**Background**

Drivers of model cars and builders of model boats and helicopters need a strong, quick steering and linkage servo. It has to drop into the trays their models already have. The product is a standard-size digital servo: it turns an output arm to the angle set by the receiver's pulses and holds it there. We make model-radio equipment, mould our own plastics and cut our own small gears. We expect to build 50,000 a year.

**Goals**

- At 6 V: 1.05 N m at stall, 0.35 N m lasting, and 720°/s unloaded.
- Hold a lasting load of 1.75 kg on a linkage 20 mm from the output axis.
- Turn 60° each side of neutral for pulses of 900 to 2100 µs, and never drive itself into damage on a bad pulse.
- Survive a blocked linkage while full command is held.
- Weigh no more than 70 g.

**Constraints**

- Supply is 4.8 to 6 V from the receiver, at no more than 20 W.
- The body passes through a tray opening of 41 × 21 mm and hangs from four 4.5 mm mounting holes on 48.4 × 10 mm.
- There is 31 mm of room below the tray's face and 19 mm above it, including the arm and its screw.
- The output takes the arms customers already own: 25-tooth spline, 5.9 mm across, with an M3 screw.
- The lead is at least 230 mm long and ends in the usual three-way receiver plug at 2.54 mm pitch, supply in the middle.
- Our gear shop has no hob fine enough for the output spline, broaches holes only, and cannot grind bores as small as these gears need.

**Design reasoning**

**What the linkage asks**

Stall torque of 1.05 N m puts 52 N on a linkage at 20 mm. I place the arm's innermost hole at 11 mm, where the force is 95 N; that sizes the bearings. The lasting load is 1.75 kg × 9.81 × 0.02 m = 0.34 N m. 720°/s is 120 rpm.

**Decisions**

1. **A 17 mm coreless motor, standing upright.** The 21 mm opening allows a case 20.5 mm wide. A 17 mm can leaves 1.7 mm of wall each side; a 20 mm can leaves about 0.2 mm. Lying down, the motor would need a right-angle stage. At 6 V on the plug it runs at 23,500 rpm. The winding has 1.53 Ω, lead and bridge 0.12 Ω, so the 19.8 W that the controller allows drive √(19.8 / 1.65) = 3.46 A through it, and at 2.31 mN m per ampere it stalls at 8 mN m.

2. **Four spur stages folded onto three axes.** 23,500 / 120 rpm allows 196:1; about 185:1 leaves 5.6% of the speed for gear friction. Three stages would need 5.7:1 each, and a last wheel of 57 teeth at module 0.5 is 28.5 mm across. Four stages in a row need 37.75 mm of centres plus half a gear at each end, more than the 37.9 mm inside. So gears 1 and 3 share a centre pin and gear 2 runs above the motor. The stages are 12:48, 12:48, 10:35 and 10:33, 184.8:1 in all. At 92% a stage, 8 mN m × 184.8 × 0.71 = 1.05 N m.

3. **Aluminium wheels on steel pinions.** The last mesh carries 1.05 N m / 8.25 mm = 127 N. In nylon that is about 127 / (5 × 0.5 × 0.35) = 145 MPa at the tooth root, above its strength. Steel wheels throughout add about 11 g and break the 70 g limit. I choose hard-anodised 7075-T6 on case-hardened 16MnCr5. The price is contact stress: 138 × 2.5 × √(127 / (5 × 5) × 4.3/3.3) ≈ 885 MPa at the pitch point at stall, close to first yield at about 900, and about 950 where one pair still carries nearest the pinion's root. Steel for the last two wheels alone would just fit the mass limit, and is the remedy if wear tests fail or a fuller sum does not clear this yielding before release.

4. **Wheels broached to their pinions' teeth.** A one-piece gear leaves the hob no run-out between pinion and wheel. Each steel pinion is therefore hobbed through its whole length, turned down at one end and pressed into a star-shaped hole, so the teeth carry the torque. Pinions are shifted out by 0.4 module, which keeps at least 0.52 mm between bore and tooth root.

5. **Hardened 1.99 mm pins, held in three brass bushes and one socket of the deck.** Taken as one point load, the last two meshes bend the centre pin to about 650 MPa, which hardened 100Cr6 carries. A 2.5 mm pin would leave the first pinion a rim of 0.3 mm. We cannot grind these bores, so the steel pinions are reamed to 2.04 mm to allow for closing in hardening.

6. **Two ball bearings, the lower one inside out.** Plain bushes would lose about 0.15 × 348 N × 3 mm = 0.16 N m, 15% of stall. The first wheel's tips pass 3.4 mm from the output axis, so a 10 mm bearing cannot sit in the deck beside them. The deck instead carries a post inside the bearing, and the outer ring turns in a skirt of the output gear. The bearings are 10.55 mm apart. The upper one takes 95 × 17.2/10.55 + 135 × 3.25/10.55, just under 200 N, against a static rating of 218 N; a customer's arm holed nearer than 9.7 mm would need a larger bearing.

7. **Potentiometer on the output axis, hard stops at 95°.** Its shaft passes through the post into a nylon key in the output gear, so no gear play lies between arm and sensor. It reads 220°; the stops allow 190°. A hardened pin in the gear meets cradles in the top case at 1.05 N m / 5.6 mm = 188 N, about 50 MPa on the plastic.

8. **Four case layers on four 30 mm screws.** The top case holds ears and upper bearing in one moulding, so the largest load goes straight to the tray. The deck is a tray in which the gears are stacked in the open.

9. **An aluminium middle layer.** The motor's lasting 2 W through 1.7 mm of nylon over some 430 mm² would cost about 25 K; aluminium costs almost nothing. Its section is constant, so it is extruded.

10. **Control and lead.** The board lies beside the motor, below the potentiometer. The controller holds targets within 60° whatever the pulse, and stops the motor if the wiper reads past 104°. It reads the supply current across a 10 mΩ resistor and shortens the drive pulses to hold the average to 3.3 A, in a stall and in reversing. After 1 s of full drive, or of drive held at this limit, without movement it cuts to a third: 1.15² × 1.53 Ω = 2 W. The flat three-wire lead is 265 mm long and leaves through a soft grommet.

**Making**

- Moulded in PA6-GF30: bottom cover, deck, top case and horn. Walls are drafted; top case and deck are cored round their seats. The key is PA6, the grommet TPE.
- Middle case: extruded 6063, sawn, rebated, bored, anodised red.
- Wheels: turned, broached, hobbed, hard anodised. Tooth thickness leaves room for the coating.
- Output gear: turned, pocketed, hobbed and hard anodised; its spline is 25 V-grooves milled on an indexer, ending in a run-out groove.
- Pinions: turned, reamed and hobbed; the three steel ones case hardened, the motor's in brass.
- Pins: cut from wire, hardened, ground. Their bushes: brass, turned, knurled and reamed.
- Control board: 1 mm FR4, etched, machine-placed and reflowed.
- Bought: motor, potentiometer, two MR106 bearings, screws, two thrust washers, lead and plug.

**Assembly and service**

1. Press in bushes, short pin and upper bearing; press the wheels on their pinions and the motor's pinion on its shaft; press stop pin, key and lower bearing into the output gear.
2. Screw potentiometer and motor under the deck, and set it on the middle case with heat-sink paste round the can.
3. Thread the lead through its grommet; solder lead, motor and potentiometer to the board.
4. Slide gear 1 under the hood over the motor pinion; add centre pin, washers, gear 2, output gear and gear 3. Grease and close the top case.
5. Turn over; seat board and grommet, close the cover, drive four screws, fit the horn.

With the horn off, the same four screws open the servo. Top case and output gear lift off by hand, because the bearings' inner rings are push fits.

**Check against the brief**

| Target | Verdict |
|---|---|
| 1.05 N m stall | not shown: the calculation has no margin and takes the winding cold, and 19 K warmer it gives 1.02 N m; gear efficiency to be tested, and a motor with more torque per watt to be found |
| 720°/s | not shown yet: 23,500 / 184.8 = 127 rpm, 763°/s before gear friction, which may take 5.6% × 8.4 = 0.47 mN m at the motor, as without the current limit it would stall at 6 / 1.65 × 2.31 = 8.4 mN m; the drag is to be tested. A 22,300 rpm winding would give 724°/s, and a drag of 0.5% × 8 = 0.04 mN m would use up its surplus. The faster one has 5% fewer turns in the same copper. It gives 5% less torque per ampere but has 10% less resistance, so 19.8 W drives 5% more current through it and it still stalls at 8 mN m; to be tested |
| 0.35 N m lasting, 1.75 kg at 20 mm | torque met, 0.35 of a calculated 1.05 N m; heating to be tested |
| ±60°, bad pulses | travel met, the stops are at ±95°; the controller's limits on bad pulses to be tested |
| Blocked linkage | cut-back provided only for full drive or drive held at the current limit; blocked just short of its target, the motor could draw more than 1.15 A for good, so the controller must limit that too; to be tested |
| 70 g | met, 61 g |
| 4.8 to 6 V, 20 W | open: the controller holds the average supply current to 3.3 A, and 3.3 × 6 = 19.8 W, but its own 10 mA and the sensing error must fit in the last 1%, so each board has to be calibrated. Without this limit the motor would take 6² / 1.65 = 21.8 W in a stall, and 21.8 × 11.7 / 6 = 43 W in reversing at full speed, where its own 5.7 V adds to the supply. The limit makes reversals a little slower; it is to be tested, and the servo is not released without it |
| 41 × 21 mm opening | met, body 40.5 × 20.5 mm; the grommet stands out 5.5 mm, so the lead end goes in first |
| 31 mm below, 19 mm above | met, 27.5 and 16.9 mm |
| Mounting holes, spline, M3, plug | met: 4.5 mm on 48.4 × 10 mm; 25 teeth, 5.9 mm; M3, 6 mm deep; 2.54 mm pitch, supply in the middle |
| Lead 230 mm | met, 265 mm |
| 50,000 a year | 25 grooves a spline make 1.25 million cuts; the indexer's cycle time is to be worked out |

Weak spots still open: the aluminium wheels will wear sooner than steel. Play at the arm is estimated at 1.0 to 1.4°, still to be tested. There is no clutch, so I must ask whether car linkages have servo savers, and the stops are not meant for a full-speed run, which the controller must prevent. There is no fuse or thermistor against a shorted bridge; a thermal fuse has to be worked out. The case is not sealed against water; if boat builders, still to be asked, need it, shaft and joints must get seals.

design.py (build123d, millimetres) builds the pieces and their assembly, and ends with product, the parts list, where each made piece names the folder of its shop programs. Its other words: bodies: what moves as one, the first standing still; joins: how the copies of a body hold; joints: a tree, each at 0 in the pose drawn; couples: gears, screws, belts and cables; cables: drawn only; order: each copy with the way it comes from, and how far; show: about six seconds of the product at work; stands: false if it is held, hung or bolted down; mounted: what a wall, door or bench holds; part_of: the larger machine; yearly: how many are made in a year; spec: the ratings, loads, sizes and flows of such a product; drives: what moves each axis; tools: tool points with their payload. Part 1 of 2:

FILE: design.py
"""Standard-size digital metal-gear servo.

Pieces are drawn in the servo's frame: z from the bottom cover toward the spline, x from the lead toward the motor."""
import math

from build123d import *


# Case: four layers drawn together by four screws
CASE_L, CASE_W, CASE_H, CASE_R = 40.5, 20.5, 36.5, 0.5
COVER_H, MIDDLE_H, DECK_H = 6.7, 12.5, 6.8
Z_DECK = COVER_H + MIDDLE_H
Z_TOP = Z_DECK + DECK_H
TOP_H = CASE_H - Z_TOP
WALL, FLOOR, DRAFT = 1.3, 1.2, 0.6
ROOM_L, ROOM_W = CASE_L - 2 * WALL, CASE_W - 2 * WALL
SCREW_X, SCREW_Y = 17.85, 7.65
SCREW_D, SCREW_L, SCREW_HEAD_D, SCREW_HEAD_H = 2, 30, 3.6, 1.5
SCREW_HOLE, SCREW_PILOT, PILOT_DEPTH, CORNER_BOSS_R = 2.2, 1.6, 6.3, 2.1
REBATE_L, REBATE_W, REBATE_R, REBATE_DEPTH = CASE_L - 2, CASE_W - 2, 2.2, 1.1  # in both ends of the middle case
LIP_T, LIP_H, LIP_PLAY, LIP_LEAD = 0.8, 0.9, 0.05, 0.2  # lips of cover and deck in those rebates
SIDE_LIPS, END_LIP = ((-15.2, -12.9), (-7.1, -0.4)), (3.2, 5.2)  # from and to along the wall
TONGUE_T, TONGUE_H, SIDE_TONGUE, END_TONGUE = 0.6, 0.8, 28, 8  # deck into top case
LEAD_IN, INSIDE_R = 0.3, 0.3  # chamfers; inside corners of the mouldings

# Gear train: motor pinion > gear 1 (centre pin) > gear 2 (short pin) > gear 3 (centre pin) > output gear
MODULE = (0.3, 0.3, 0.4, 0.5)  # by stage
PINION_TEETH = (12, 12, 10, 10)
WHEEL_TEETH = (48, 48, 35, 33)
WHEEL_FACE = (1, 1.4, 2.6, 5)  # at stall the last two meshes bear 850 and 885 MPa at the pitch point; 7075-T6 first yields at about 900
PINION_L = (3, 3.3, 5.8, 8.3)
PRESSURE_ANGLE, SHIFT = 20, 0.4  # pinions are shifted out, wheels in
PINION_BACKLASH, WHEEL_BACKLASH = 0.02, 0.04  # the wheels' leaves room for hard anodising
SPIGOT_D = {1: 3.9, 2: 4.4, 3: 5.5}  # each pinion's teeth are turned down to this and pressed into its wheel
WHEEL_PILOT = {1: 3.2, 2: 3.4, 3: 4.2}  # drilled ahead of the broach
PRESS, PROUD, EDGE = 0.02, 0.1, 0.15  # interference; pinion beyond its wheel; chamfer of small turned pieces
HAT_H, HAT_D, HAT_BORE, HAT_WEB = 6.7, 10.6, 8.6, 2.2  # wheel 2 reaches down over the hood
WHEEL_HUB = {1: WHEEL_FACE[0], 2: HAT_WEB, 3: WHEEL_FACE[2]}
RATIOS = [wheel / pinion for wheel, pinion in zip(WHEEL_TEETH, PINION_TEETH)]  # 184.8 : 1 in all
X_OUT = -10
X_CENTRE = X_OUT + MODULE[3] * (PINION_TEETH[3] + WHEEL_TEETH[3]) / 2
X_MOTOR = X_CENTRE + MODULE[0] * (PINION_TEETH[0] + WHEEL_TEETH[0]) / 2

# Pins, bushes and thrust washers. Teeth, pins, washers and bearings are packed with 0.3 g of silicone gear grease before the top case goes on.
BORE_D, PIN_PLAY = 2, 0.01  # the ground pins are a snug push fit in the bushes
PIN_D = BORE_D - PIN_PLAY
PINION_BORE = (BORE_D, 2.04, 2.04, 2.04)  # the steel pinions are reamed over, as their bores close up to 0.02 in hardening and 0.013 more under their wheels
CENTRE_PIN_L, SHORT_PIN_L = 14.9, 9.8  # 0.3 short of their sockets
BUSH_D, BUSH_L, BUSH_BOSS_D, BUSH_PROUD, BUSH_PRESS = 3.6, 1.6, 6, 0.2, 0.03  # knurled outside
WASHER_BORE, WASHER_D, WASHER_T = 2.05, 3, 0.2  # bears on a pinion inside its tooth roots
SOCKET_FLOOR, FLOAT = 0.8, 0.05  # plastic under a socket; end float at each thrust face, 0.2 on each pin

# Hood on the deck: pilots on the motor's boss, covers the motor pinion and carries the short pin
HOOD_R, HOOD_PILOT_PLAY, HOOD_FLAT, HOOD_DRAFT = 4.1, 0.04, 1.9, 1.5
HOOD_ROOM_H, HOOD_SHOULDER, HOOD_H, HOOD_BOSS_R = 4.3, 5.5, 7.4, 2.4
WHEEL_ROOM, WHEEL_SLIDE = 0.3, 0.25  # the case keeps so far off a wheel's tips; gear 1 goes in so far off its axis

# Output gear in two open MR106 ball bearings, static rating 218 N. A stall at the horn's inner hole puts 152 N on the lower and up to 196 N on the upper.
BEARING_BORE, BEARING_D, BEARING_W, BEARING_RACE = 6, 10, 2.5, 0.5
PLASTIC_GRIP, METAL_GRIP = 0.03, 0.006  # how tight their outer rings sit in a moulded and in a turned seat
SKIRT_D, SKIRT_H, SEAT_RING_D = 13, 2, 12.6  # round the lower bearing, under the wheel; round the upper one, in the top case
NECK_D, NECK_TOP, END_PLAY = 6.6, 10.4, 0.15
RACE_RELIEF, RELIEF_D = 0.2, 8.6  # seats touch the outer ring only
SPLINE_TEETH, SPLINE_D, SPLINE_ROOT_D, SPLINE_L, SPLINE_OUT, SPLINE_ANGLE = 25, 5.9, 5.3, 3.6, 4, 90  # 25T servo spline
RUNOUT_D, RUNOUT_W = 5.2, 0.8  # the spline's cutters run out into a groove
HORN_THREAD, THREAD_PITCH, THREAD_DEPTH, TAP_DRILL_DEPTH = 3, 0.5, 6, 8  # M3
KEY_D, KEY_NOSE_D, KEY_NOSE_X, KEY_H, KEY_PRESS = 3.8, 3, 1.4, 3, 0.04  # egg-shaped, so that it fits its pocket one way only
KEY_FUNNEL_D, KEY_RELIEF_D, KEY_GRIP, KEY_REACH = 2.8, 1.4, 0.04, 2.2  # two lands grip the shaft's flat, after the bearing has found its post
STOP_PIN_D, STOP_PIN_L, STOP_PIN_PRESS, STOP_R, STOP_ANGLE = 2, 6.3, 0.01, 5.6, 95  # hard stops each side of neutral
STOP_HOLE_DEPTH, STOP_DRILL_D, STOP_DRILL_DEPTH = 3.3, 1.85, 3.9  # blind, in solid metal above the bearing's seat
STOP_T, STOP_INNER, STOP_GAP, STOP_CORE = 4.3, 4.2, 0.45, 1.2  # cored blocks in the top case cradle the pin: 50 MPa at stall
POST_D, POST_FOOT_D, POST_BORE = 6.8, 7.8, 2.2  # the deck's post for the lower bearing
POST_RIB_T, POST_RIB_H, POST_RIB_PITCH = 1.4, 1.7, 4
TRAVEL = 60  # commanded each side of neutral, 900 to 2100 us

# Heights of the gear stack above the bottom cover. Wheels that overlap stand 0.55 or more apart, and 0.3 with all end float taken up.
Z_LOWER_BUSH = Z_DECK
Z_MOTOR_PINION = Z_DECK + 1
Z_PINION_1 = Z_LOWER_BUSH + BUSH_L + FLOAT
Z_CENTRE_WASHER = Z_PINION_1 + PINION_L[1] + FLOAT
Z_PINION_3 = Z_CENTRE_WASHER + WASHER_T + FLOAT
Z_UPPER_BUSH = Z_PINION_3 + PINION_L[3] + FLOAT
Z_SHORT_PIN = Z_DECK + HOOD_ROOM_H + SOCKET_FLOOR
Z_HOOD_WASHER = Z_DECK + HOOD_H + FLOAT
Z_PINION_2 = Z_HOOD_WASHER + WASHER_T + FLOAT
Z_OUTPUT = Z_PINION_3 - SKIRT_H
Z_KEY = Z_OUTPUT + BEARING_W + RACE_RELIEF
Z_UPPER_BEARING = Z_OUTPUT + NECK_TOP + END_PLAY
WHEEL_TOP, OUTPUT_L = SKIRT_H + WHEEL_FACE[3], CASE_H + SPLINE_OUT - Z_OUTPUT  # on the output gear, from its skirt's end

# Motor and potentiometer
MOTOR_D, MOTOR_L, MOTOR_CAP_D, MOTOR_CAP_L, MOTOR_BOSS_D, MOTOR_BOSS_H = 17, 17, 14.5, 1.3, 6, 0.7
MOTOR_TAB = (-4.5, 2.6, 0.7)  # x, y and height of the solder tabs
MOTOR_SCREW_Y, MOTOR_SCREW_D, MOTOR_SCREW_L, MOTOR_THREAD_PITCH, MOTOR_THREAD_DEPTH = 6, 1.6, 3, 0.35, 2.4  # two M1.6 draw its face to the deck
CRADLE_D, CRADLE_WALL, END_CHANNEL_W, PORT_GAP, PROFILE_R = MOTOR_D + 0.1, 1.3, 2.6, 1.6, 0.4  # heat-sink paste fills the gap round the can
POT_D, POT_H, POT_LUG_T, POT_PILOT_D, POT_PILOT_H = 10, 4.4, 0.8, 3.5, 1
POT_SHAFT_D, POT_FLAT, POT_TAB_PITCH, POT_TAB_R = 2, 1.5, 1.5, 6.3  # at mid-travel the one flat faces the tabs
POT_RING_BORE, POT_RING_H = POT_D + 0.7, 2.4  # a ring under the deck, round the potentiometer, braces the post
POT_SCREW_Y, POT_SCREW_D, POT_SCREW_L, POT_SCREW_PILOT, POT_BOSS_D = 7, 1.6, 4, 1.3, 3.6
SMALL_SCREW_HEAD = (3.2, 1.3)  # of the motor's and the potentiometer's screws

# Bottom cover
FLANK_H, FLANK_ANGLE = 3.5, 14.5
RECESS_R, RECESS_DEPTH, RECESS_DRAFT = 2.4, 1.7, 4
DIMPLE_D, DIMPLE_DEPTH, DIMPLE_BLEND, PIP_D = 2.6, 0.45, 0.8, 0.8
COVER_ROOM_L, COVER_ROOM_W = REBATE_L - 2 * (LIP_PLAY + LIP_T), REBATE_W - 2 * (LIP_PLAY + LIP_T)
BOARD_RIB_X, BOARD_RIB_Y, BOARD_RIB_L, BOARD_RIB_T = 1.5, 6.4, 2.4, 0.9  # ribs that carry the board beside the motor

# Top case. The ears take the standard servo mounting: four holes round a 41 x 21 tray opening.
EARS_L, EARS_W, EAR_T, EAR_R, EAR_RISE = 54.2, 19.7, 2.5, 2.5, 1.5
EAR_HOLE, EAR_PITCH_X, EAR_PITCH_Y, EAR_SLOT = 4.5, 48.4, 10, 2.3
MARK_X, MARK_Y, MARK_D, MIDDLE_MARK_D, MARK_DEPTH = 23.1, 8.2, 1.2, 2.2, 0.1  # ejector marks under the ears
SHOULDER_H, SHOULDER_R, TOP_CORNER_R, TOP_DRAFT = 7.6, 0.8, 1, 1
PLATEAU_W, PLATEAU_END, PLATEAU_H, TOWER_D, CROWN_SLOPE = 17.8, 16.5, 9.5, 13.2, 15
GUSSET_T, GUSSET_L, GUSSET_H, SHAFT_HOLE = 1.2, 5.5, 2.5, 6.4

# Board, grommet, lead and plug
BOARD_T, BOARD_PLAY, BOARD_END, BOARD_NOTCH_R = 1, 0.1, 3.5, 1.5
BOARD_SIDE_TABS, BOARD_END_TAB, BOARD_TAB_R = ((-12.1, -7.9), (0.4, BOARD_END)), 4.8, 0.5  # reach between the lips to the rebate's walls
LEAD_PADS, POT_PADS, MOTOR_PADS = (-13.4, 1.7), (-9.7, POT_TAB_PITCH), (-2.2, 2)  # x and pitch
WIRE_D, MOTOR_WIRE_D, POT_WIRE_D, LEAD_L = 1.25, 0.8, 0.7, 265
GROMMET_W, GROMMET_H, GROMMET_OUT, GROMMET_R, GROMMET_BLEND = 5.4, 3.3, 5.5, 0.9, 0.45
FLANGE_W, FLANGE_H, FLANGE_T = 8.5, 4.4, 1.2
INNER_FLANGE_W, NECK_SQUEEZE, LEAD_GRIP = 7.6, 0.45, 0.15  # the case squeezes the neck, and the slot grips the lead
Z_LEAD = COVER_H - GROMMET_H / 2
PLUG_L, PLUG_W, PLUG_T, PLUG_PITCH, CONTACT_W, CONTACT_L = 14, 7.9, 2.6, 2.54, 1.6, 11  # JR servo plug
DROOP_R, LOOP_R, LOOP_X = 22, 30, -86

# Horn, with a 25T servo socket
HORN_HUB_D, HORN_SOCKET, HORN_WEB, HORN_T, HORN_TIP_D, HORN_GRIP = 8.8, 3.2, 1.5, 2.2, 4.6, 0.01  # a push fit, 0.02 tight across
HORN_HOLES, HORN_HOLE_D = (11, 14, 17, 20), 1.5
HORN_SCREW_L, HORN_SCREW_HEAD = 6, (5.6, 2.4)
Z_HORN = Z_OUTPUT + OUTPUT_L - HORN_SOCKET
Z_HORN_SCREW = Z_OUTPUT + OUTPUT_L + HORN_WEB
HEIGHT = Z_HORN_SCREW + HORN_SCREW_HEAD[1]

UPRIGHT = (Align.CENTER, Align.CENTER, Align.MIN)
CORNERS = [(sx, sy) for sx in (-1, 1) for sy in (-1, 1)]


# ---------------------------------------------------------------- shared sketches

def level(z):
    return Plane.XY.offset(z)


def polar(r, degrees):
    return r * math.cos(math.radians(degrees)), r * math.sin(math.radians(degrees))


def section(*points):
    """A half section (r, z) to revolve about z."""
    with BuildSketch(Plane.XZ, mode=Mode.PRIVATE) as sketch:
        Polygon(*points, align=None)
    return sketch.sketch


def tapered(sketch, z, height, angle):
    """A sketch raised from level z (or sunk, if height is negative), its walls leaning in by the draft angle."""
    with BuildPart(mode=Mode.PRIVATE) as prism:
        for face in sketch.faces():
            with BuildPart() as solid:
                extrude(level(z) * face, amount=height, dir=(0, 0, 1))
                draft([wall for wall in solid.faces() if abs(wall.normal_at().Z) < 0.5], level(z), math.copysign(angle, height))
    return prism.part


def corner_blocks(r):
    """Four blocks that fill the case's corners, each rounded about its screw."""
    size = 10
    with BuildSketch(mode=Mode.PRIVATE) as sketch:
        with GridLocations(2 * (SCREW_X - r) + size, 2 * (SCREW_Y - r) + size, 2, 2):
            RectangleRounded(size, size, r)
    return sketch.sketch


def case_room(length, width, boss_r):
    """The inside of a case part, between its corner bosses."""
    with BuildSketch(mode=Mode.PRIVATE) as sketch:
        Rectangle(length, width)
        add(corner_blocks(boss_r), mode=Mode.SUBTRACT)
        fillet([v for v in sketch.vertices() if abs(v.X) > length / 2 - 0.01 or abs(v.Y) > width / 2 - 0.01], INSIDE_R + 0.2)
    return sketch.sketch


def hollow(sketch, z, depth, angle):
    """A drafted room, open at level z, its floor rounded into its walls."""
    with BuildPart(mode=Mode.PRIVATE) as room:
        add(tapered(sketch, z, depth, angle))
        fillet(room.edges().group_by(Axis.Z)[0 if depth < 0 else -1], INSIDE_R)
    return room.part


def lips():
    """Lips that locate cover and deck in the middle case; they leave out the motor, the screws and the grommet."""
    with BuildSketch(mode=Mode.PRIVATE) as sketch:
        for start, end in SIDE_LIPS:
            with Locations(((start + end) / 2, 0)), GridLocations(0, COVER_ROOM_W + LIP_T, 1, 2):
                Rectangle(end - start, LIP_T)
        with GridLocations(COVER_ROOM_L + LIP_T, sum(END_LIP), 2, 2):
            Rectangle(LIP_T, END_LIP[1] - END_LIP[0])
    return sketch.sketch


def raised_lips(z, height):
    """The lips from level z, their tips chamfered as a lead-in."""
    with BuildPart(mode=Mode.PRIVATE) as raised:
        extrude(level(z) * lips(), amount=height, taper=3)
        chamfer(raised.edges().group_by(Axis.Z)[0 if height < 0 else -1], LIP_LEAD)
    return raised.part


def tongues(play=0):
    """The deck's four tongues, or with play the top case's rebates for them."""
    with BuildSketch(mode=Mode.PRIVATE) as sketch:
        with GridLocations(0, ROOM_W + TONGUE_T - 3 * play, 1, 2):
            Rectangle(SIDE_TONGUE + 4 * play, TONGUE_T + 5 * play)
        with GridLocations(ROOM_L + TONGUE_T - 3 * play, 0, 2, 1):
            Rectangle(TONGUE_T + 5 * play, END_TONGUE + 4 * play)
    return sketch.sketch


def d_shape(r, flat):
    """Round toward +x, cut square at x = -flat."""
    with BuildSketch(mode=Mode.PRIVATE) as sketch:
        with BuildLine():
            Polyline((0, r), (-flat, r), (-flat, -r), (0, -r))
            ThreePointArc((0, -r), (r, 0), (0, r))
        make_face()
    return sketch.sketch


def egg_tangents(r, nose_r, nose_x):
    """Where a straight flank touches a circle about the origin and a smaller one at nose_x."""
    lean = math.degrees(math.acos((r - nose_r) / nose_x))
    x, y = polar(nose_r, lean)
    return polar(r, lean), (nose_x + x, y)


def egg(d, nose_d, nose_x):
    """Two circles and the flanks between them."""
    (x0, y0), (x1, y1) = egg_tangents(d / 2, nose_d / 2, nose_x)
    with BuildSketch(mode=Mode.PRIVATE) as sketch:
        with BuildLine():
            ThreePointArc((x0, y0), (-d / 2, 0), (x0, -y0))
            Line((x0, -y0), (x1, -y1))
            ThreePointArc((x1, -y1), (nose_x + nose_d / 2, 0), (x1, y1))
            Line((x1, y1), (x0, y0))
        make_face()
    return sketch.sketch


def tip_d(module, teeth, shift):
    return module * (teeth + 2 + 2 * shift)


def involute_teeth(module, teeth, shift, backlash, outside_d):
    """A spur gear's outline with a tooth on +x and round roots."""
    alpha = math.radians(PRESSURE_ANGLE)
    pitch_r, pitch = module * teeth / 2, 360 / teeth
    base_r, root_r, tip_r = pitch_r * math.cos(alpha), pitch_r - module * (1.25 - shift), outside_d / 2
    form_r = math.hypot(base_r, pitch_r * math.sin(alpha) - module * (1 - shift) / math.sin(alpha))
    thickness = module * (math.pi / 2 + 2 * shift * math.tan(alpha)) - backlash

    def flank(r, tooth, side):
        roll = math.acos(base_r / r)
        half = thickness / (2 * pitch_r) + math.tan(alpha) - alpha - math.tan(roll) + roll
        return polar(r, tooth * pitch + side * math.degrees(half))

    radii = (form_r, (form_r + tip_r) / 2, tip_r)
    with BuildSketch(mode=Mode.PRIVATE) as sketch:
        with BuildLine():
            for k in range(teeth):
                ThreePointArc(*(flank(r, k, -1) for r in radii))
                ThreePointArc(flank(tip_r, k, -1), polar(tip_r, k * pitch), flank(tip_r, k, 1))
                ThreePointArc(*(flank(r, k, 1) for r in radii[::-1]))
                ThreePointArc(flank(form_r, k, 1), polar(root_r, (k + 0.5) * pitch), flank(form_r, k + 1, -1))
        make_face()
    return sketch.sketch


def pinion_d(stage):
    return tip_d(MODULE[stage], PINION_TEETH[stage], SHIFT)


def wheel_d(stage):
    return tip_d(MODULE[stage], WHEEL_TEETH[stage], -SHIFT)


def wheel_teeth(stage):
    return involute_teeth(MODULE[stage], WHEEL_TEETH[stage], -SHIFT, WHEEL_BACKLASH, wheel_d(stage))


def star_teeth(gear):
    """What a wheel's broach cuts: its own pinion's turned-down teeth, a little tight."""
    return involute_teeth(MODULE[gear], PINION_TEETH[gear], SHIFT, PINION_BACKLASH + PRESS, SPIGOT_D[gear] - 2 * PRESS)


def star_hole(gear):
    with BuildSketch(mode=Mode.PRIVATE) as sketch:
        add(star_teeth(gear))
        Circle(WHEEL_PILOT[gear] / 2)
    return sketch.sketch


def spline_grooves(grip=0):
    """The V grooves of the output spline, the first on +x."""
    reach = 0.37
    with BuildSketch(mode=Mode.PRIVATE) as sketch:
        with PolarLocations(SPLINE_ROOT_D / 2 - grip, SPLINE_TEETH):
            half = reach * math.tan(math.radians(SPLINE_ANGLE / 2))
            Polygon((0, 0), (reach, -half), (reach, half), align=None)
    return sketch.sketch


def pot_flat(grip=0):
    """The D-shaped end of the potentiometer's shaft, its flat toward +x."""
    with BuildSketch(mode=Mode.PRIVATE) as sketch:
        Circle(POT_SHAFT_D / 2)
        split(bisect_by=Plane.YZ.offset(POT_FLAT - POT_SHAFT_D / 2 - grip), keep=Keep.BOTTOM)
    return sketch.sketch


# ---------------------------------------------------------------- case

def grommet_notch():
    """The notch in the cover's end wall, open to the rim."""
    with BuildPart(mode=Mode.PRIVATE) as notch:
        with BuildSketch(level(COVER_H)), Locations((-CASE_L / 2 + 1, 0)):
            Rectangle(4, GROMMET_W + 0.15)
        extrude(amount=-GROMMET_H, taper=1)
    return notch.part


def make_bottom_cover():
    with BuildPart() as cover:
        with BuildSketch(level(COVER_H)):
            RectangleRounded(CASE_L, CASE_W, CASE_R)
        extrude(amount=-COVER_H, taper=DRAFT)
        # Sloping flanks
        spread = 2 * (COVER_H - FLANK_H) * math.tan(math.radians(FLANK_ANGLE))
        with BuildSketch(level(COVER_H)):
            Rectangle(CASE_L + spread, CASE_W + spread)
        extrude(amount=-COVER_H, taper=FLANK_ANGLE, mode=Mode.INTERSECT)
        # Room, stepped over the screw recesses, with ribs for the board
        add(hollow(case_room(COVER_ROOM_L, COVER_ROOM_W, RECESS_R - 0.1), COVER_H, FLOOR - COVER_H, DRAFT), mode=Mode.SUBTRACT)
        with BuildSketch(level(FLOOR)), Locations((BOARD_RIB_X, 0)), GridLocations(0, 2 * BOARD_RIB_Y + BOARD_RIB_L, 1, 2):
            Rectangle(BOARD_RIB_T, BOARD_RIB_L)
        extrude(amount=COVER_H - FLOOR, taper=DRAFT)
        with BuildSketch(level(FLOOR)):
            add(corner_blocks(RECESS_R + FLOOR))
            Rectangle(COVER_ROOM_L + 0.4, COVER_ROOM_W + 0.4, mode=Mode.INTERSECT)
        extrude(amount=RECESS_DEPTH)
        with BuildSketch(level(COVER_H)), Locations((X_MOTOR, 0)):
            Circle(MOTOR_D / 2 + 0.25)
        extrude(amount=Z_DECK - MOTOR_L + MOTOR_CAP_L - 0.3 - COVER_H, taper=DRAFT, mode=Mode.SUBTRACT)
        add(grommet_notch(), mode=Mode.SUBTRACT)
        add(raised_lips(COVER_H, LIP_H))
        # Open corner recesses and screw holes
        add(tapered(corner_blocks(RECESS_R), 0, RECESS_DEPTH, RECESS_DRAFT), mode=Mode.SUBTRACT)
        with GridLocations(2 * SCREW_X, 2 * SCREW_Y, 2, 2):
            Cylinder(SCREW_HOLE / 2, COVER_H, align=UPRIGHT, mode=Mode.SUBTRACT)
        # Gate dimple with its pip, backed inside
        with Locations((0, 0, FLOOR)):
            Cone(DIMPLE_D / 2 + 0.5, DIMPLE_D / 2 - 0.3, DIMPLE_DEPTH, align=UPRIGHT)
        with BuildSketch(Plane.XZ) as dish:
            Polygon((PIP_D / 2, 0), (DIMPLE_D / 2, 0), (DIMPLE_D / 2 - 0.4, DIMPLE_DEPTH), (PIP_D / 2 + 0.1, DIMPLE_DEPTH), align=None)
            fillet(dish.vertices().sort_by(Axis.X)[-2], DIMPLE_BLEND)
        revolve(axis=Axis.Z, mode=Mode.SUBTRACT)
    return cover.part


def middle_section(cradle_d):
    """The extruded section: a chamber for board and potentiometer, the motor's cradle, and open screw ports."""
    with BuildSketch(mode=Mode.PRIVATE) as chamber:
        with Locations((-ROOM_L / 2, 0)):
            Rectangle(ROOM_L / 2 + X_MOTOR, ROOM_W, align=(Align.MIN, Align.CENTER))
        with Locations((X_MOTOR, 0)):
            Circle(CRADLE_D / 2 + CRADLE_WALL, mode=Mode.SUBTRACT)
        fillet(chamber.vertices().group_by(Axis.X)[-1], 1)
        add(corner_blocks(SCREW_HOLE / 2 + WALL), mode=Mode.SUBTRACT)
        for side in (-1, 1):
            with Locations((-SCREW_X, side * SCREW_Y)):
                Circle(SCREW_HOLE / 2)
                Rectangle(4, PORT_GAP, rotation=-45 * side, align=(Align.MIN, Align.CENTER))
        offsets = [(v, v.X + SCREW_X, abs(v.Y) - SCREW_Y) for v in chamber.vertices() if v.X < X_OUT]
        fillet([v for v, dx, dy in offsets if math.hypot(dx, dy) > SCREW_HOLE and min(abs(dx), abs(dy)) > 0.5], PROFILE_R)
    with BuildSketch(mode=Mode.PRIVATE) as cradle:
        with Locations((X_MOTOR, 0)):
            Circle(cradle_d / 2)
        with Locations(((ROOM_L - END_CHANNEL_W) / 2, 0)):
            SlotOverall(ROOM_W, END_CHANNEL_W, rotation=90)
        fillet([v for v in cradle.vertices() if 1 < abs(v.Y) < SCREW_Y - 1], PROFILE_R)
    with BuildSketch(mode=Mode.PRIVATE) as sketch:
        RectangleRounded(CASE_L, CASE_W, CASE_R)
        add([chamber.sketch, cradle.sketch], mode=Mode.SUBTRACT)
    return sketch.sketch


def make_middle_case():
    with BuildPart() as case:
        extrude(middle_section(CRADLE_D), amount=MIDDLE_H)
        with BuildSketch(level(0), level(MIDDLE_H - REBATE_DEPTH)):
            RectangleRounded(REBATE_L, REBATE_W, REBATE_R)
        extrude(amount=REBATE_DEPTH, mode=Mode.SUBTRACT)
        with Locations((X_MOTOR, 0, MIDDLE_H - REBATE_DEPTH - LEAD_IN)):
            Cone(CRADLE_D / 2, CRADLE_D / 2 + LEAD_IN, LEAD_IN, align=UPRIGHT, mode=Mode.SUBTRACT)
    return case.part


def hood():
    """Open toward the centre pin, and flat there so that gear 1 can be slid under it."""
    with BuildPart(mode=Mode.PRIVATE) as solid:
        with BuildSketch(mode=Mode.PRIVATE) as foot:
            Circle(HOOD_R)
            split(bisect_by=Plane.YZ.offset(-HOOD_FLAT))
        add(tapered(foot.sketch, FLOOR, HOOD_H - FLOOR, HOOD_DRAFT))
        revolve(section((HOOD_BOSS_R + 0.1, HOOD_SHOULDER), (2 * HOOD_R, HOOD_SHOULDER), (2 * HOOD_R, HOOD_H), (HOOD_BOSS_R, HOOD_H)), Axis.Z, mode=Mode.SUBTRACT)
        socket_r, floor = (PIN_D - PRESS) / 2, Z_SHORT_PIN - Z_DECK
        revolve(section((0, floor), (socket_r, floor), (socket_r, HOOD_H - EDGE), (socket_r + EDGE, HOOD_H), (0, HOOD_H)), Axis.Z, mode=Mode.SUBTRACT)
    return solid.part


def hood_room():
    r = MOTOR_BOSS_D / 2 + HOOD_PILOT_PLAY
    with BuildPart(mode=Mode.PRIVATE) as room:
        with BuildSketch(), Locations((X_MOTOR, 0)):
            add(d_shape(r, r))
        extrude(amount=HOOD_ROOM_H, taper=HOOD_DRAFT)
    return room.part


def bearing_post():
    """Carries the lower bearing round the potentiometer's shaft. Pairs of ribs tie it to three walls; gear 1 passes on the fourth side."""
    shoulder, seat_r = Z_OUTPUT - Z_DECK, BEARING_BORE / 2
    top, room_r = shoulder + BEARING_W - 0.1, wheel_d(0) / 2 + WHEEL_ROOM
    with BuildPart(mode=Mode.PRIVATE) as post:
        revolve(section((0, FLOOR), (POST_FOOT_D / 2 + 0.05, FLOOR), (POST_FOOT_D / 2, FLOOR + POST_RIB_H - 0.1), (POST_D / 2, shoulder), (seat_r, shoulder),
                        (seat_r, top - LEAD_IN), (seat_r - LEAD_IN, top), (0, top)), Axis.Z)
        with BuildSketch(mode=Mode.PRIVATE) as cross_ribs, GridLocations(POST_RIB_PITCH, 0, 2, 1):
            Rectangle(POST_RIB_T, ROOM_W + 0.4)
        with BuildSketch(mode=Mode.PRIVATE) as end_ribs, GridLocations(0, POST_RIB_PITCH, 1, 2):
            Rectangle(ROOM_L / 2 + X_OUT + 0.2, POST_RIB_T, align=(Align.MAX, Align.CENTER))
        for ribs in (cross_ribs, end_ribs):
            add(tapered(ribs.sketch, FLOOR, POST_RIB_H, DRAFT))
        with Locations((X_CENTRE - X_OUT, 0, FLOOR)):
            Cone(room_r, room_r + 0.03, shoulder - FLOOR, align=UPRIGHT, mode=Mode.SUBTRACT)
    return post.part


def bush_socket(depth):
    """A socket for a pin bush, from its floor at z = 0 to its chamfered mouth."""
    r = (BUSH_D - BUSH_PRESS) / 2
    with BuildPart(mode=Mode.PRIVATE) as socket:
        revolve(section((0, 0), (r, 0), (r, depth - EDGE), (r + EDGE, depth), (0, depth)), Axis.Z)
    return socket.part


def make_gear_deck():
    with BuildPart() as deck:
        with BuildSketch(level(DECK_H)):
            RectangleRounded(CASE_L, CASE_W, CASE_R)
        extrude(amount=-DECK_H, taper=DRAFT)
        chamfer(deck.edges().group_by(Axis.Z)[-1], EDGE)
        # The tray and all that stands in it
        add(hollow(case_room(ROOM_L, ROOM_W, CORNER_BOSS_R), DECK_H, FLOOR - DECK_H, DRAFT), mode=Mode.SUBTRACT)
        with BuildSketch(level(DECK_H)):
            add(tongues())
        extrude(amount=TONGUE_H, taper=3)
        with Locations((X_MOTOR, 0)):
            add(hood())
        add(hood_room(), mode=Mode.SUBTRACT)
        with Locations((X_CENTRE, 0, FLOOR)):
            Cone(BUSH_BOSS_D / 2 + 0.1, BUSH_BOSS_D / 2, BUSH_L - BUSH_PROUD - FLOOR, align=UPRIGHT)
        with Locations((X_CENTRE, 0)):
            add(bush_socket(BUSH_L - BUSH_PROUD), mode=Mode.SUBTRACT)
        with Locations((X_OUT, 0)):
            add(bearing_post())
            Cone(POST_BORE / 2 + 0.1, POST_BORE / 2, Z_KEY - Z_DECK, align=UPRIGHT, mode=Mode.SUBTRACT)
            Cylinder(POT_PILOT_D / 2 + 0.03, POT_PILOT_H + 0.2, align=UPRIGHT, mode=Mode.SUBTRACT)
            Cone(POT_PILOT_D / 2 + LEAD_IN, POT_PILOT_D / 2, LEAD_IN, align=UPRIGHT, mode=Mode.SUBTRACT)
        # Underside: lips, the floor of the bush's socket beside the motor, and the potentiometer's ring and screw bosses
        add(raised_lips(0, -LIP_H))
        with BuildSketch(mode=Mode.PRIVATE) as socket_floor:
            with Locations((X_CENTRE, 0)):
                Circle(BUSH_BOSS_D / 2)
            with Locations((X_MOTOR, 0)):
                Circle(MOTOR_D / 2 + 0.15, mode=Mode.SUBTRACT)
        add(tapered(socket_floor.sketch, 0, -SOCKET_FLOOR, 3))
        inner, outer, lean = POT_RING_BORE / 2, POT_RING_BORE / 2 + FLOOR, 0.05
        with Locations((X_OUT, 0)):
            add(revolve(section((inner, 0), (inner + lean, -POT_RING_H), (outer - lean, -POT_RING_H), (outer, 0)), Axis.Z, mode=Mode.PRIVATE))
        with BuildSketch(), Locations((X_OUT, 0)), GridLocations(0, 2 * POT_SCREW_Y, 1, 2):
            Circle(POT_BOSS_D / 2)
        extrude(amount=POT_LUG_T - POT_H, taper=DRAFT)
        with Locations((X_OUT, 0, POT_LUG_T - POT_H)), GridLocations(0, 2 * POT_SCREW_Y, 1, 2):
            Cylinder(POT_SCREW_PILOT / 2, POT_SCREW_L - POT_LUG_T + 0.7, align=UPRIGHT, mode=Mode.SUBTRACT)
        # Holes for the motor's screws and the case screws
        with Locations((X_MOTOR, 0)), GridLocations(0, 2 * MOTOR_SCREW_Y, 1, 2):
            Cylinder(MOTOR_SCREW_D / 2 + 0.1, FLOOR, align=UPRIGHT, mode=Mode.SUBTRACT)
        with GridLocations(2 * SCREW_X, 2 * SCREW_Y, 2, 2):
            Cylinder(SCREW_HOLE / 2, DECK_H, align=UPRIGHT, mode=Mode.SUBTRACT)
    return deck.part


def ear_outline():
    with BuildSketch(mode=Mode.PRIVATE) as sketch:
        RectangleRounded(EARS_L, EARS_W, EAR_R)
        with GridLocations(EAR_PITCH_X, EAR_PITCH_Y, 2, 2):
            Circle(EAR_HOLE / 2, mode=Mode.SUBTRACT)
        with GridLocations(EARS_L, EAR_PITCH_Y, 2, 2):
            Rectangle(EARS_L - EAR_PITCH_X, EAR_SLOT, mode=Mode.SUBTRACT)
        fillet([v for v in sketch.vertices() if abs(v.X) > EARS_L / 2 - 0.01 and abs(v.Y) < EAR_PITCH_Y / 2 + EAR_SLOT * 0.6], 0.3)
    return sketch.sketch


def plateau_outline(inset):
    """Round about the output and square toward the motor."""
    with BuildSketch(mode=Mode.PRIVATE) as sketch:
        with Locations((X_OUT, 0)):
            add(d_shape(PLATEAU_W / 2 - inset, PLATEAU_END - inset - X_OUT), rotation=180)
        fillet(sketch.vertices().group_by(Axis.X)[-1], 2 - inset)
    return sketch.sketch


def stop_blocks():
    """Each fills the corner between the upper bearing's way in, wheel 3 and the side wall, and has a cradle for the stop pin."""
    pin_x, pin_y = polar(STOP_R, 180 - STOP_ANGLE)
    face_x, wall_y = X_OUT + pin_x + LEAD_IN, ROOM_W / 2 + 0.2
    with BuildSketch(mode=Mode.PRIVATE) as sketch:
        with Locations((face_x + STOP_T / 2, 0)), GridLocations(0, wall_y + STOP_INNER, 1, 2):
            Rectangle(STOP_T, wall_y - STOP_INNER)
        with Locations((X_OUT, 0)):
            Circle(BEARING_D / 2 + EDGE, mode=Mode.SUBTRACT)
        with Locations((X_CENTRE, 0)):
            Circle(wheel_d(2) / 2 + WHEEL_ROOM, mode=Mode.SUBTRACT)
        with Locations((X_OUT + pin_x, 0)), GridLocations(0, 2 * pin_y, 1, 2):
            Circle(STOP_PIN_D / 2, mode=Mode.SUBTRACT)
        with Locations((face_x + STOP_T - WALL - STOP_CORE / 2, 0)), GridLocations(0, PLATEAU_W - 3 * WALL - STOP_CORE / 2, 1, 2):
            Circle(STOP_CORE / 2, mode=Mode.SUBTRACT)
    return sketch.sketch


def gear_room():
    """The inside of the top case, cored out under the plateau round the bearing's ring, the bush bosses and the stop blocks."""
    roof, ceiling = SHOULDER_H - FLOOR, PLATEAU_H - FLOOR
    with BuildPart(mode=Mode.PRIVATE) as room:
        add(hollow(case_room(ROOM_L, ROOM_W, CORNER_BOSS_R), 0, roof, TOP_DRAFT))
        add(hollow(plateau_outline(WALL), roof, ceiling - roof, 3))
        with BuildSketch(level(ceiling)), Locations((X_OUT, 0)):
            Circle(SEAT_RING_D / 2)
        extrude(amount=Z_UPPER_BEARING - Z_TOP - ceiling, taper=3, mode=Mode.SUBTRACT)
        with BuildSketch(level(ceiling)), Locations((X_CENTRE, 0), (X_MOTOR, 0)):
            Circle(BUSH_BOSS_D / 2)
        extrude(amount=Z_UPPER_BUSH + BUSH_PROUD - Z_TOP - ceiling, taper=3, mode=Mode.SUBTRACT)
        add(tapered(stop_blocks(), ceiling, Z_OUTPUT + WHEEL_TOP + STOP_GAP - Z_TOP - ceiling, DRAFT), mode=Mode.SUBTRACT)
    return room.part


def make_top_case():
    with BuildPart() as case:
        with BuildSketch(mode=Mode.PRIVATE) as waist:
            RectangleRounded(CASE_L, CASE_W, TOP_CORNER_R)
        add(tapered(waist.sketch, EAR_RISE, SHOULDER_H - EAR_RISE, TOP_DRAFT))
        fillet(case.edges().group_by(Axis.Z)[-1], SHOULDER_R)
        add(tapered(waist.sketch, EAR_RISE, -EAR_RISE, 2 * TOP_DRAFT))
        # Ears with their ejector marks
        add(tapered(ear_outline(), EAR_RISE, EAR_T, TOP_DRAFT))
        with BuildSketch(level(EAR_RISE)):
            with GridLocations(2 * MARK_X, 2 * MARK_Y, 2, 2):
                Circle(MARK_D / 2)
            with GridLocations(2 * MARK_X, 0, 2, 1):
                Circle(MIDDLE_MARK_D / 2)
        extrude(amount=MARK_DEPTH, mode=Mode.SUBTRACT)
        # Gussets, label plateau and bearing tower
        with BuildSketch(Plane.XZ):
            foot, z = CASE_L / 2 + GUSSET_L, EAR_RISE + EAR_T
            Polygon((-foot, z), (foot, z), (CASE_L / 2 - 0.2, z + GUSSET_H), (0.2 - CASE_L / 2, z + GUSSET_H), align=None)
        extrude(amount=GUSSET_T / 2, both=True)
        extrude(level(SHOULDER_H) * plateau_outline(0), amount=PLATEAU_H - SHOULDER_H, taper=CROWN_SLOPE)
        with BuildSketch(level(PLATEAU_H)), Locations((X_OUT, 0)):
            Circle(TOWER_D / 2)
        extrude(amount=TOP_H - PLATEAU_H, taper=CROWN_SLOPE)
        fillet(case.edges().group_by(Axis.Z)[-1], 0.4)
        # Gear room, bush sockets, bearing seat and screw pilots
        add(gear_room(), mode=Mode.SUBTRACT)
        extrude(tongues(LIP_PLAY), amount=TONGUE_H + 0.1, mode=Mode.SUBTRACT)
        with Locations(*[Location((x, 0, Z_UPPER_BUSH + BUSH_L - Z_TOP), (180, 0, 0)) for x in (X_CENTRE, X_MOTOR)]):
            add(bush_socket(BUSH_L - BUSH_PROUD), mode=Mode.SUBTRACT)
        with Locations((X_OUT, 0, Z_UPPER_BEARING - Z_TOP)):
            seat_r = (BEARING_D - PLASTIC_GRIP) / 2
            Cone(seat_r + EDGE, seat_r, LEAD_IN, align=UPRIGHT, mode=Mode.SUBTRACT)
            Cylinder(seat_r, BEARING_W, align=UPRIGHT, mode=Mode.SUBTRACT)
            Cylinder(RELIEF_D / 2, BEARING_W + RACE_RELIEF, align=UPRIGHT, mode=Mode.SUBTRACT)
            Cylinder(SHAFT_HOLE / 2, TOP_H, align=UPRIGHT, mode=Mode.SUBTRACT)
        with GridLocations(2 * SCREW_X, 2 * SCREW_Y, 2, 2):
            Cylinder(SCREW_PILOT / 2, PILOT_DEPTH, align=UPRIGHT, mode=Mode.SUBTRACT)
            Cone(SCREW_PILOT / 2 + LEAD_IN, SCREW_PILOT / 2, LEAD_IN, align=UPRIGHT, mode=Mode.SUBTRACT)
    return case.part


# ---------------------------------------------------------------- gear train

def pinion_profile(stage):
    """A pinion's turned outside (r, z), from the end that goes into its wheel."""
    r, length = pinion_d(stage) / 2, PINION_L[stage]
    if stage == 0:
        return [(r - EDGE, 0), (r, EDGE), (r, length - EDGE), (r - EDGE, length)]
    spigot_r, shoulder = SPIGOT_D[stage] / 2, WHEEL_HUB[stage] + PROUD
    return [(spigot_r - EDGE, 0), (spigot_r, EDGE), (spigot_r, shoulder), (r, shoulder), (r, length - EDGE), (r - EDGE, length)]


def reamed_bore(d, length):
    """The bore of a pinion or bush (r, z), downward, countersunk at both ends."""
    r = d / 2
    return [(r + PROUD, length), (r, length - PROUD), (r, PROUD), (r + PROUD, 0)]


def pinion(stage):
    with BuildPart() as part:
        revolve(section(*pinion_profile(stage), *reamed_bore(PINION_BORE[stage], PINION_L[stage])), Axis.Z)
        teeth = involute_teeth(MODULE[stage], PINION_TEETH[stage], SHIFT, PINION_BACKLASH, pinion_d(stage) + 0.02)
        extrude(teeth, amount=PINION_L[stage], mode=Mode.INTERSECT)
    return part.part


def make_motor_pinion():
    return pinion(0)


def make_first_pinion():
    return pinion(1)


def make_second_pinion():
    return pinion(2)


def make_third_pinion():
    return pinion(3)


def flat_wheel(gear):
    with BuildPart() as wheel:
        extrude(wheel_teeth(gear - 1), amount=WHEEL_FACE[gear - 1])
        extrude(star_hole(gear), amount=WHEEL_FACE[gear - 1], mode=Mode.SUBTRACT)
    return wheel.part


def make_first_wheel():
    return flat_wheel(1)


def make_second_wheel():
    with BuildPart() as wheel:
        extrude(wheel_teeth(1), amount=WHEEL_FACE[1])
        Cylinder(HAT_D / 2, HAT_H, align=UPRIGHT)
        chamfer(wheel.edges().group_by(Axis.Z)[-1], LEAD_IN)
        Cylinder(HAT_BORE / 2, HAT_H - HAT_WEB, align=UPRIGHT, mode=Mode.SUBTRACT)
        extrude(star_hole(2), amount=HAT_H, mode=Mode.SUBTRACT)
    return wheel.part


def make_third_wheel():
    return flat_wheel(3)


def output_shaft_profile():
    """The output shaft (r, z), from the wheel's face to the spline's end."""
    neck_r, seat_r, spline_r, seat_end = NECK_D / 2, BEARING_BORE / 2, SPLINE_D / 2, OUTPUT_L - SPLINE_L - RUNOUT_W
    return [(neck_r, WHEEL_TOP), (neck_r, NECK_TOP), (seat_r, NECK_TOP), (seat_r, seat_end - LEAD_IN), (spline_r, seat_end),
            (spline_r, OUTPUT_L - LEAD_IN), (spline_r - LEAD_IN, OUTPUT_L)]


def output_skirt_profile():
    """The skirt (r, z), from its end to the wheel."""
    return [(SKIRT_D / 2 - EDGE, 0), (SKIRT_D / 2, EDGE), (SKIRT_D / 2, SKIRT_H)]


def output_pocket_profile():
    """The lower bearing's seat in the skirt (r, z), from its mouth."""
    seat_r = (BEARING_D - METAL_GRIP) / 2
    return [(seat_r + EDGE, 0), (seat_r, EDGE), (seat_r, BEARING_W), (RELIEF_D / 2, BEARING_W), (RELIEF_D / 2, BEARING_W + RACE_RELIEF)]


def blind_hole(top, d, depth, drill_d, drill_depth):
    """A countersunk hole down from level top, opened to d from a deeper drilled one."""
    r, drill_r, floor = d / 2, drill_d / 2, top - drill_depth
    with BuildPart(mode=Mode.PRIVATE) as hole:
        revolve(section((0, top), (0, floor - drill_r * math.tan(math.radians(20))), (drill_r, floor), (drill_r, top - depth), (r, top - depth), (r, top - EDGE), (r + EDGE, top)), Axis.Z)
    return hole.part


def make_output_gear():
    with BuildPart() as gear:
        extrude(level(SKIRT_H) * wheel_teeth(3), amount=WHEEL_FACE[3])
        revolve(section((0, 0), *output_skirt_profile(), (0, SKIRT_H)), Axis.Z)
        revolve(section((0, WHEEL_TOP), *output_shaft_profile(), (0, OUTPUT_L)), Axis.Z)
        with BuildSketch(level(OUTPUT_L)):
            add(spline_grooves())
        extrude(amount=-SPLINE_L, mode=Mode.SUBTRACT)
        with BuildSketch(level(OUTPUT_L - SPLINE_L)):
            Circle(NECK_D / 2)
            Circle(RUNOUT_D / 2, mode=Mode.SUBTRACT)
        extrude(amount=-RUNOUT_W, mode=Mode.SUBTRACT)
        # Thread for the horn screw
        add(blind_hole(OUTPUT_L, HORN_THREAD, THREAD_DEPTH, HORN_THREAD - THREAD_PITCH, TAP_DRILL_DEPTH), mode=Mode.SUBTRACT)
        # Bearing seat, key pocket and the stop pin's hole
        revolve(section((0, 0), *output_pocket_profile(), (0, Z_KEY - Z_OUTPUT)), Axis.Z, mode=Mode.SUBTRACT)
        extrude(level(Z_KEY - Z_OUTPUT) * egg(KEY_D, KEY_NOSE_D, KEY_NOSE_X), amount=KEY_H, mode=Mode.SUBTRACT)
        with Locations((-STOP_R, 0)):
            add(blind_hole(WHEEL_TOP, STOP_PIN_D, STOP_HOLE_DEPTH, STOP_DRILL_D, STOP_DRILL_DEPTH), mode=Mode.SUBTRACT)
    return gear.part


def make_drive_key():
    with BuildPart() as key:
        extrude(egg(KEY_D + KEY_PRESS, KEY_NOSE_D + KEY_PRESS, KEY_NOSE_X), amount=KEY_H)
        chamfer(key.edges().group_by(Axis.Z)[-1], LEAD_IN)
        # D-shaped hole, its flat relieved in the middle, and the funnel that leads the shaft in
        with BuildSketch():
            add(pot_flat(KEY_GRIP))
            Circle(KEY_RELIEF_D / 2)
        extrude(amount=KEY_H, mode=Mode.SUBTRACT)
        Cone(KEY_FUNNEL_D / 2, 0, KEY_FUNNEL_D / 2, align=UPRIGHT, mode=Mode.SUBTRACT)
    return key.part


def pin(d, length):
    with BuildPart() as part:
        Cylinder(d / 2, length, align=UPRIGHT)
        chamfer(part.edges().filter_by(GeomType.CIRCLE), EDGE)
    return part.part


def make_centre_pin():
    return pin(PIN_D, CENTRE_PIN_L)


def make_short_pin():
    return pin(PIN_D, SHORT_PIN_L)


def make_stop_pin():
    return pin(STOP_PIN_D + STOP_PIN_PRESS, STOP_PIN_L)


def bush_profile():
    r = BUSH_D / 2
    return [(r - EDGE, 0), (r, EDGE), (r, BUSH_L - EDGE), (r - EDGE, BUSH_L)]


def make_pin_bush():
    with BuildPart() as bush:
        revolve(section(*bush_profile(), *reamed_bore(BORE_D, BUSH_L)), Axis.Z)
    return bush.part


def make_horn():
    height = HORN_SOCKET + HORN_WEB
    with BuildPart() as horn:
        Cone(HORN_HUB_D / 2 - 0.05, HORN_HUB_D / 2, height - HORN_T, align=UPRIGHT)
        add(tapered(egg(HORN_HUB_D, HORN_TIP_D, HORN_HOLES[-1]), height - HORN_T, HORN_T, 1))
        fillet(horn.edges().group_by(Axis.Z)[-1], 0.5)
        with BuildSketch():
            Circle(SPLINE_D / 2 - HORN_GRIP)
            add(spline_grooves(HORN_GRIP), mode=Mode.SUBTRACT)
        extrude(amount=HORN_SOCKET, mode=Mode.SUBTRACT)
        Cone(SPLINE_D / 2 + 0.1, SPLINE_D / 2 - 0.4, 0.5, align=UPRIGHT, mode=Mode.SUBTRACT)
        Cylinder(HORN_THREAD / 2 + 0.1, height, align=UPRIGHT, mode=Mode.SUBTRACT)
        with Locations(*[(x, 0) for x in HORN_HOLES]):
            Cylinder(HORN_HOLE_D / 2, height, align=UPRIGHT, mode=Mode.SUBTRACT)
    return horn.part


# ---------------------------------------------------------------- board and lead

def board_outline():
    """Lies between the lips, notched round the screws and the motor. Five tabs locate it in the middle case's rebate before the cover goes on."""
    start, half = BOARD_PLAY - COVER_ROOM_L / 2, COVER_ROOM_W / 2 - BOARD_PLAY
    with BuildSketch(mode=Mode.PRIVATE) as sketch:
        with Locations((start, 0)):
            Rectangle(BOARD_END - start, 2 * half, align=(Align.MIN, Align.CENTER))
        for tab_start, tab_end in BOARD_SIDE_TABS:
            with Locations((tab_start, 0)):
                Rectangle(tab_end - tab_start, REBATE_W - 2 * BOARD_PLAY, align=(Align.MIN, Align.CENTER))
        with Locations((BOARD_PLAY - REBATE_L / 2, 0)):
            Rectangle(BOARD_END_TAB, BOARD_END_TAB, align=(Align.MIN, Align.CENTER))
        roots = [v for v in sketch.vertices() if start + 0.01 < v.X < BOARD_END - 0.01 and abs(v.Y) < half + 0.01 or abs(v.X - start) < 0.01 and abs(v.Y) < half - 0.01]
        fillet(roots, BOARD_TAB_R)
        add(corner_blocks(BOARD_NOTCH_R), mode=Mode.SUBTRACT)
        with Locations((X_MOTOR, 0)):
            Circle(MOTOR_D / 2 + 0.3, mode=Mode.SUBTRACT)
    return sketch.sketch


def wire_pads(row, count):
    x, pitch = row
    return [(x, (k - (count - 1) / 2) * pitch) for k in range(count)]


WIRE_HOLES = {"lead": (wire_pads(LEAD_PADS, 3), 0.8), "pot": (wire_pads(POT_PADS, 3), 0.6), "motor": (wire_pads(MOTOR_PADS, 2), 0.8)}


def make_control_board():
    with BuildPart() as board:
        extrude(board_outline(), amount=BOARD_T)
        for pads, d in WIRE_HOLES.values():
            with Locations(*pads):
                Cylinder(d / 2, BOARD_T, align=UPRIGHT, mode=Mode.SUBTRACT)
    return board.part


GROMMET_NECK = (CASE_L - COVER_ROOM_L) / 2 + 0.1


def lead_slot():
    with BuildSketch(mode=Mode.PRIVATE) as sketch:
        SlotOverall(3 * WIRE_D - LEAD_GRIP, WIRE_D - LEAD_GRIP)
    return sketch.sketch


def make_grommet():
    """Along x, from the outside of the case at x = 0."""
    with BuildPart() as grommet:
        with BuildSketch(Plane.YZ):
            RectangleRounded(GROMMET_W, GROMMET_H, GROMMET_R)
        extrude(amount=-GROMMET_OUT, taper=1)
        fillet(grommet.edges().group_by(Axis.X)[0], GROMMET_BLEND)
        with BuildSketch(Plane.YZ):
            RectangleRounded(FLANGE_W, FLANGE_H, GROMMET_R)
        extrude(amount=-FLANGE_T)
        flange_face = grommet.faces().filter_by(Plane.YZ).sort_by(Axis.X)[1]
        fillet(flange_face.inner_wires()[0].edges(), GROMMET_BLEND)
        # Neck in the cover's notch and inner flange
        with BuildSketch(Plane.YZ):
            RectangleRounded(GROMMET_W, GROMMET_H + NECK_SQUEEZE, 0.2)
        extrude(amount=GROMMET_NECK)
        with BuildSketch(Plane.YZ.offset(GROMMET_NECK)):
            RectangleRounded(INNER_FLANGE_W, GROMMET_H, 0.5)
        extrude(amount=FLANGE_T)
        with BuildSketch(Plane.YZ):
            add(lead_slot())
        extrude(amount=GROMMET_OUT, both=True, mode=Mode.SUBTRACT)
    return grommet.part

# ---------------------------------------------------------------- bought parts

def cross_screw(d, length, head_d, head_h):
    """A pan-head screw; the head stands on z = 0."""
    r, wing = head_d / 2, head_d / 3
    with BuildPart() as screw:
        with BuildSketch(Plane.XZ):
            with BuildLine():
                Polyline((0.55 * r, head_h), (0, head_h), (0, -length), (0.38 * d, -length), (d / 2, 0.12 * d - length), (d / 2, 0), (r, 0), (r, 0.4 * head_h))
                TangentArc((r, 0.4 * head_h), (0.55 * r, head_h), tangent=(0, 1))
            make_face()
        revolve(axis=Axis.Z)
        for plane in (Plane.XZ, Plane.YZ):
            with BuildSketch(plane):
                Polygon((-wing, head_h), (-wing / 3, 0.15 * head_h), (wing / 3, 0.15 * head_h), (wing, head_h), align=None)
            extrude(amount=0.11 * head_d, both=True, mode=Mode.SUBTRACT)
        with Locations((0, 0, 0.15 * head_h)):
            Cone(0.05 * head_d, 0.24 * head_d, 0.85 * head_h, align=UPRIGHT, mode=Mode.SUBTRACT)
    return screw.part


def make_case_screw():
    return cross_screw(SCREW_D, SCREW_L, SCREW_HEAD_D, SCREW_HEAD_H)


def make_pot_screw():
    return cross_screw(POT_SCREW_D, POT_SCREW_L, *SMALL_SCREW_HEAD)


def make_motor_screw():
    return cross_screw(MOTOR_SCREW_D, MOTOR_SCREW_L, *SMALL_SCREW_HEAD)


def make_horn_screw():
    return cross_screw(HORN_THREAD, HORN_SCREW_L, *HORN_SCREW_HEAD)


def make_thrust_washer():
    with BuildPart() as washer:
        with BuildSketch():
            Circle(WASHER_D / 2)
            Circle(WASHER_BORE / 2, mode=Mode.SUBTRACT)
        extrude(amount=WASHER_T)
    return washer.part


def make_inner_ring():
    a, b, width = BEARING_BORE / 2, BEARING_BORE / 2 + BEARING_RACE, BEARING_W
    with BuildPart() as ring:
        revolve(section((a, EDGE), (a + EDGE, 0), (b, 0), (b, width), (a + EDGE, width), (a, width - EDGE)), Axis.Z)
    return ring.part


def make_outer_ring():
    """With the balls and their cage as one sunken band."""
    a, b, c, width, sunk = BEARING_BORE / 2 + BEARING_RACE + 0.03, BEARING_D / 2 - BEARING_RACE, BEARING_D / 2, BEARING_W, 0.2
    with BuildPart() as ring:
        revolve(section((a, sunk), (b, sunk), (b, 0), (c - EDGE, 0), (c, EDGE), (c, width - EDGE), (c - EDGE, width), (b, width), (b, width - sunk), (a, width - sunk)), Axis.Z)
    return ring.part


MOTOR_SHAFT_R = (BORE_D + PRESS) / 2  # a 2 mm shaft with a knurled end, drawn all along at the size over the knurl
CUP = (6.8, 7.5, -3, -13.4, -14.4)  # the coreless winding: inner and outer radius, open end, and the two faces of its hub


def make_motor_can():
    """Can, magnet and brush cap; the front face is at z = 0."""
    r, bore, shoulder, gap = MOTOR_D / 2, MOTOR_SHAFT_R + 0.02, MOTOR_CAP_L - MOTOR_L, 0.2
    inner, outer, rim, hub_top, hub_bottom = CUP
    with BuildPart() as can:
        revolve(section((bore, MOTOR_BOSS_H), (MOTOR_BOSS_D / 2 - EDGE, MOTOR_BOSS_H), (MOTOR_BOSS_D / 2, MOTOR_BOSS_H - EDGE), (MOTOR_BOSS_D / 2, 0),
                        (r - LEAD_IN, 0), (r, -LEAD_IN), (r, shoulder + LEAD_IN), (r - LEAD_IN, shoulder),
                        (MOTOR_CAP_D / 2, shoulder), (MOTOR_CAP_D / 2, -MOTOR_L), (0, -MOTOR_L), (0, shoulder - 0.5), (bore, shoulder - 0.5), (bore, hub_bottom - gap),
                        (outer + gap, hub_bottom - gap), (outer + gap, rim + gap), (inner - gap, rim + gap), (inner - gap, hub_top + gap), (bore, hub_top + gap)), Axis.Z)
        x, y, height = MOTOR_TAB
        with BuildSketch(level(-MOTOR_L)), Locations((x, y), (x, -y)):
            Rectangle(1.6, 1.2, align=(Align.MIN, Align.CENTER))
        extrude(amount=-height)
        with BuildSketch(), GridLocations(0, 2 * MOTOR_SCREW_Y, 1, 2):
            Circle(MOTOR_SCREW_D / 2)
        extrude(amount=-MOTOR_THREAD_DEPTH, mode=Mode.SUBTRACT)
    return can.part


def make_motor_rotor():
    r, tip, tail = MOTOR_SHAFT_R, Z_MOTOR_PINION + PINION_L[0] - Z_DECK, MOTOR_CAP_L - MOTOR_L - 0.4
    inner, outer, rim, hub_top, hub_bottom = CUP
    with BuildPart() as rotor:
        revolve(section((0, tip), (0, tail), (r, tail), (r, hub_bottom), (outer, hub_bottom), (outer, rim), (inner, rim), (inner, hub_top), (r, hub_top), (r, tip - EDGE), (r - EDGE, tip)), Axis.Z)
    return rotor.part


def make_pot_body():
    """The front face is at z = 0, the solder tabs point to +x."""
    with BuildPart() as body:
        with BuildSketch():
            Circle(POT_D / 2)
        extrude(amount=-POT_H)
        Cylinder(POT_PILOT_D / 2, POT_PILOT_H, align=UPRIGHT)
        with BuildSketch(level(-POT_H)):
            SlotCenterToCenter(2 * POT_SCREW_Y, 3.4, rotation=90)
            with GridLocations(0, 2 * POT_SCREW_Y, 1, 2):
                Circle(POT_SCREW_D / 2 + 0.1, mode=Mode.SUBTRACT)
            with GridLocations(0, POT_TAB_PITCH, 1, 3):
                Rectangle(POT_TAB_R, 0.8, align=(Align.MIN, Align.CENTER))
        extrude(amount=POT_LUG_T)
        revolve(section((0, POT_PILOT_H), (0, -3.1), (4.1, -3.1), (4.1, -1.9), (POT_SHAFT_D / 2 + 0.02, -1.9), (POT_SHAFT_D / 2 + 0.02, POT_PILOT_H)), Axis.Z, mode=Mode.SUBTRACT)
    return body.part


def make_pot_shaft():
    """Shaft and wiper disc."""
    r, shoulder, tip = POT_SHAFT_D / 2, Z_KEY - Z_DECK - 0.3, Z_KEY + KEY_REACH - Z_DECK
    with BuildPart() as shaft:
        revolve(section((0, shoulder), (0, -3), (4, -3), (4, -2), (r, -2), (r, shoulder)), Axis.Z)
        extrude(level(shoulder) * pot_flat(), amount=tip - shoulder)
        chamfer(shaft.edges().group_by(Axis.Z)[-1], EDGE)
    return shaft.part


def make_plug_housing():
    """Wires enter at x = 0; two chamfered edges key it in the receiver."""
    with BuildPart() as housing:
        with BuildSketch(Plane.YZ) as end:
            Rectangle(PLUG_W, PLUG_T)
            chamfer(end.vertices().group_by(Axis.Y)[-1], 0.5)
        extrude(amount=PLUG_L)
        for width, depth in ((CONTACT_W, PLUG_L - 1), (1, PLUG_L)):
            with BuildSketch(Plane.YZ), GridLocations(PLUG_PITCH, 0, 3, 1):
                Rectangle(width, width)
            extrude(amount=depth, mode=Mode.SUBTRACT)
        with BuildSketch(), Locations((PLUG_L - 4, 0)), GridLocations(0, PLUG_PITCH, 1, 3):
            Rectangle(3, 1.2)
        extrude(amount=PLUG_T, mode=Mode.SUBTRACT)
    return housing.part


def make_plug_contact():
    """Crimp barrel at x = 0, socket for a 0.64 square pin at the other end."""
    with BuildPart() as contact:
        with BuildSketch(Plane.YZ):
            Rectangle(CONTACT_W, CONTACT_W)
        extrude(amount=CONTACT_L)
        with BuildSketch(Plane.YZ.offset(CONTACT_L)):
            Rectangle(0.7, 0.7)
        extrude(amount=-CONTACT_L / 2, mode=Mode.SUBTRACT)
    return contact.part


# ---------------------------------------------------------------- assembly

def place(x, y, z, turn=0, over=False):
    """A place in the servo's frame; over turns the piece end for end."""
    return Location((0, 0, HEIGHT), (180, 0, 0)) * Location((x, y, z), (0, 0, turn)) * Rotation(180 * over, 0, 0)


def point(x, y, z):
    return [x, -y, HEIGHT - z]


def way(x, y, z):
    return [x, -y, -z]


def meshed(stage, wheel_turn, toward):
    """The turn at which a stage's pinion meshes; toward is the direction from the wheel to the pinion."""
    return toward + 180 + 180 / PINION_TEETH[stage] - (wheel_turn - toward) * RATIOS[stage]


TURN_3 = meshed(3, 0, 0)
TURN_2 = meshed(2, TURN_3, 0)
TURN_1 = meshed(1, TURN_2, 180)
TURN_MOTOR = meshed(0, TURN_1, 0)

LEAD_START = -CASE_L / 2 - GROMMET_OUT - 2
LEAD_DROP = HEIGHT - Z_LEAD - WIRE_D / 2
DROOP = math.acos(1 - LEAD_DROP / (2 * DROOP_R))
LEAD_LANDS = LEAD_START - 2 * DROOP_R * math.sin(DROOP)
PLUG_X = LOOP_X + LEAD_L - (-CASE_L / 2 - LEAD_START) - 2 * DROOP_R * DROOP - (LEAD_LANDS - LOOP_X) - math.pi * LOOP_R
CONTACT_X = PLUG_X + PLUG_L - 1 - CONTACT_L
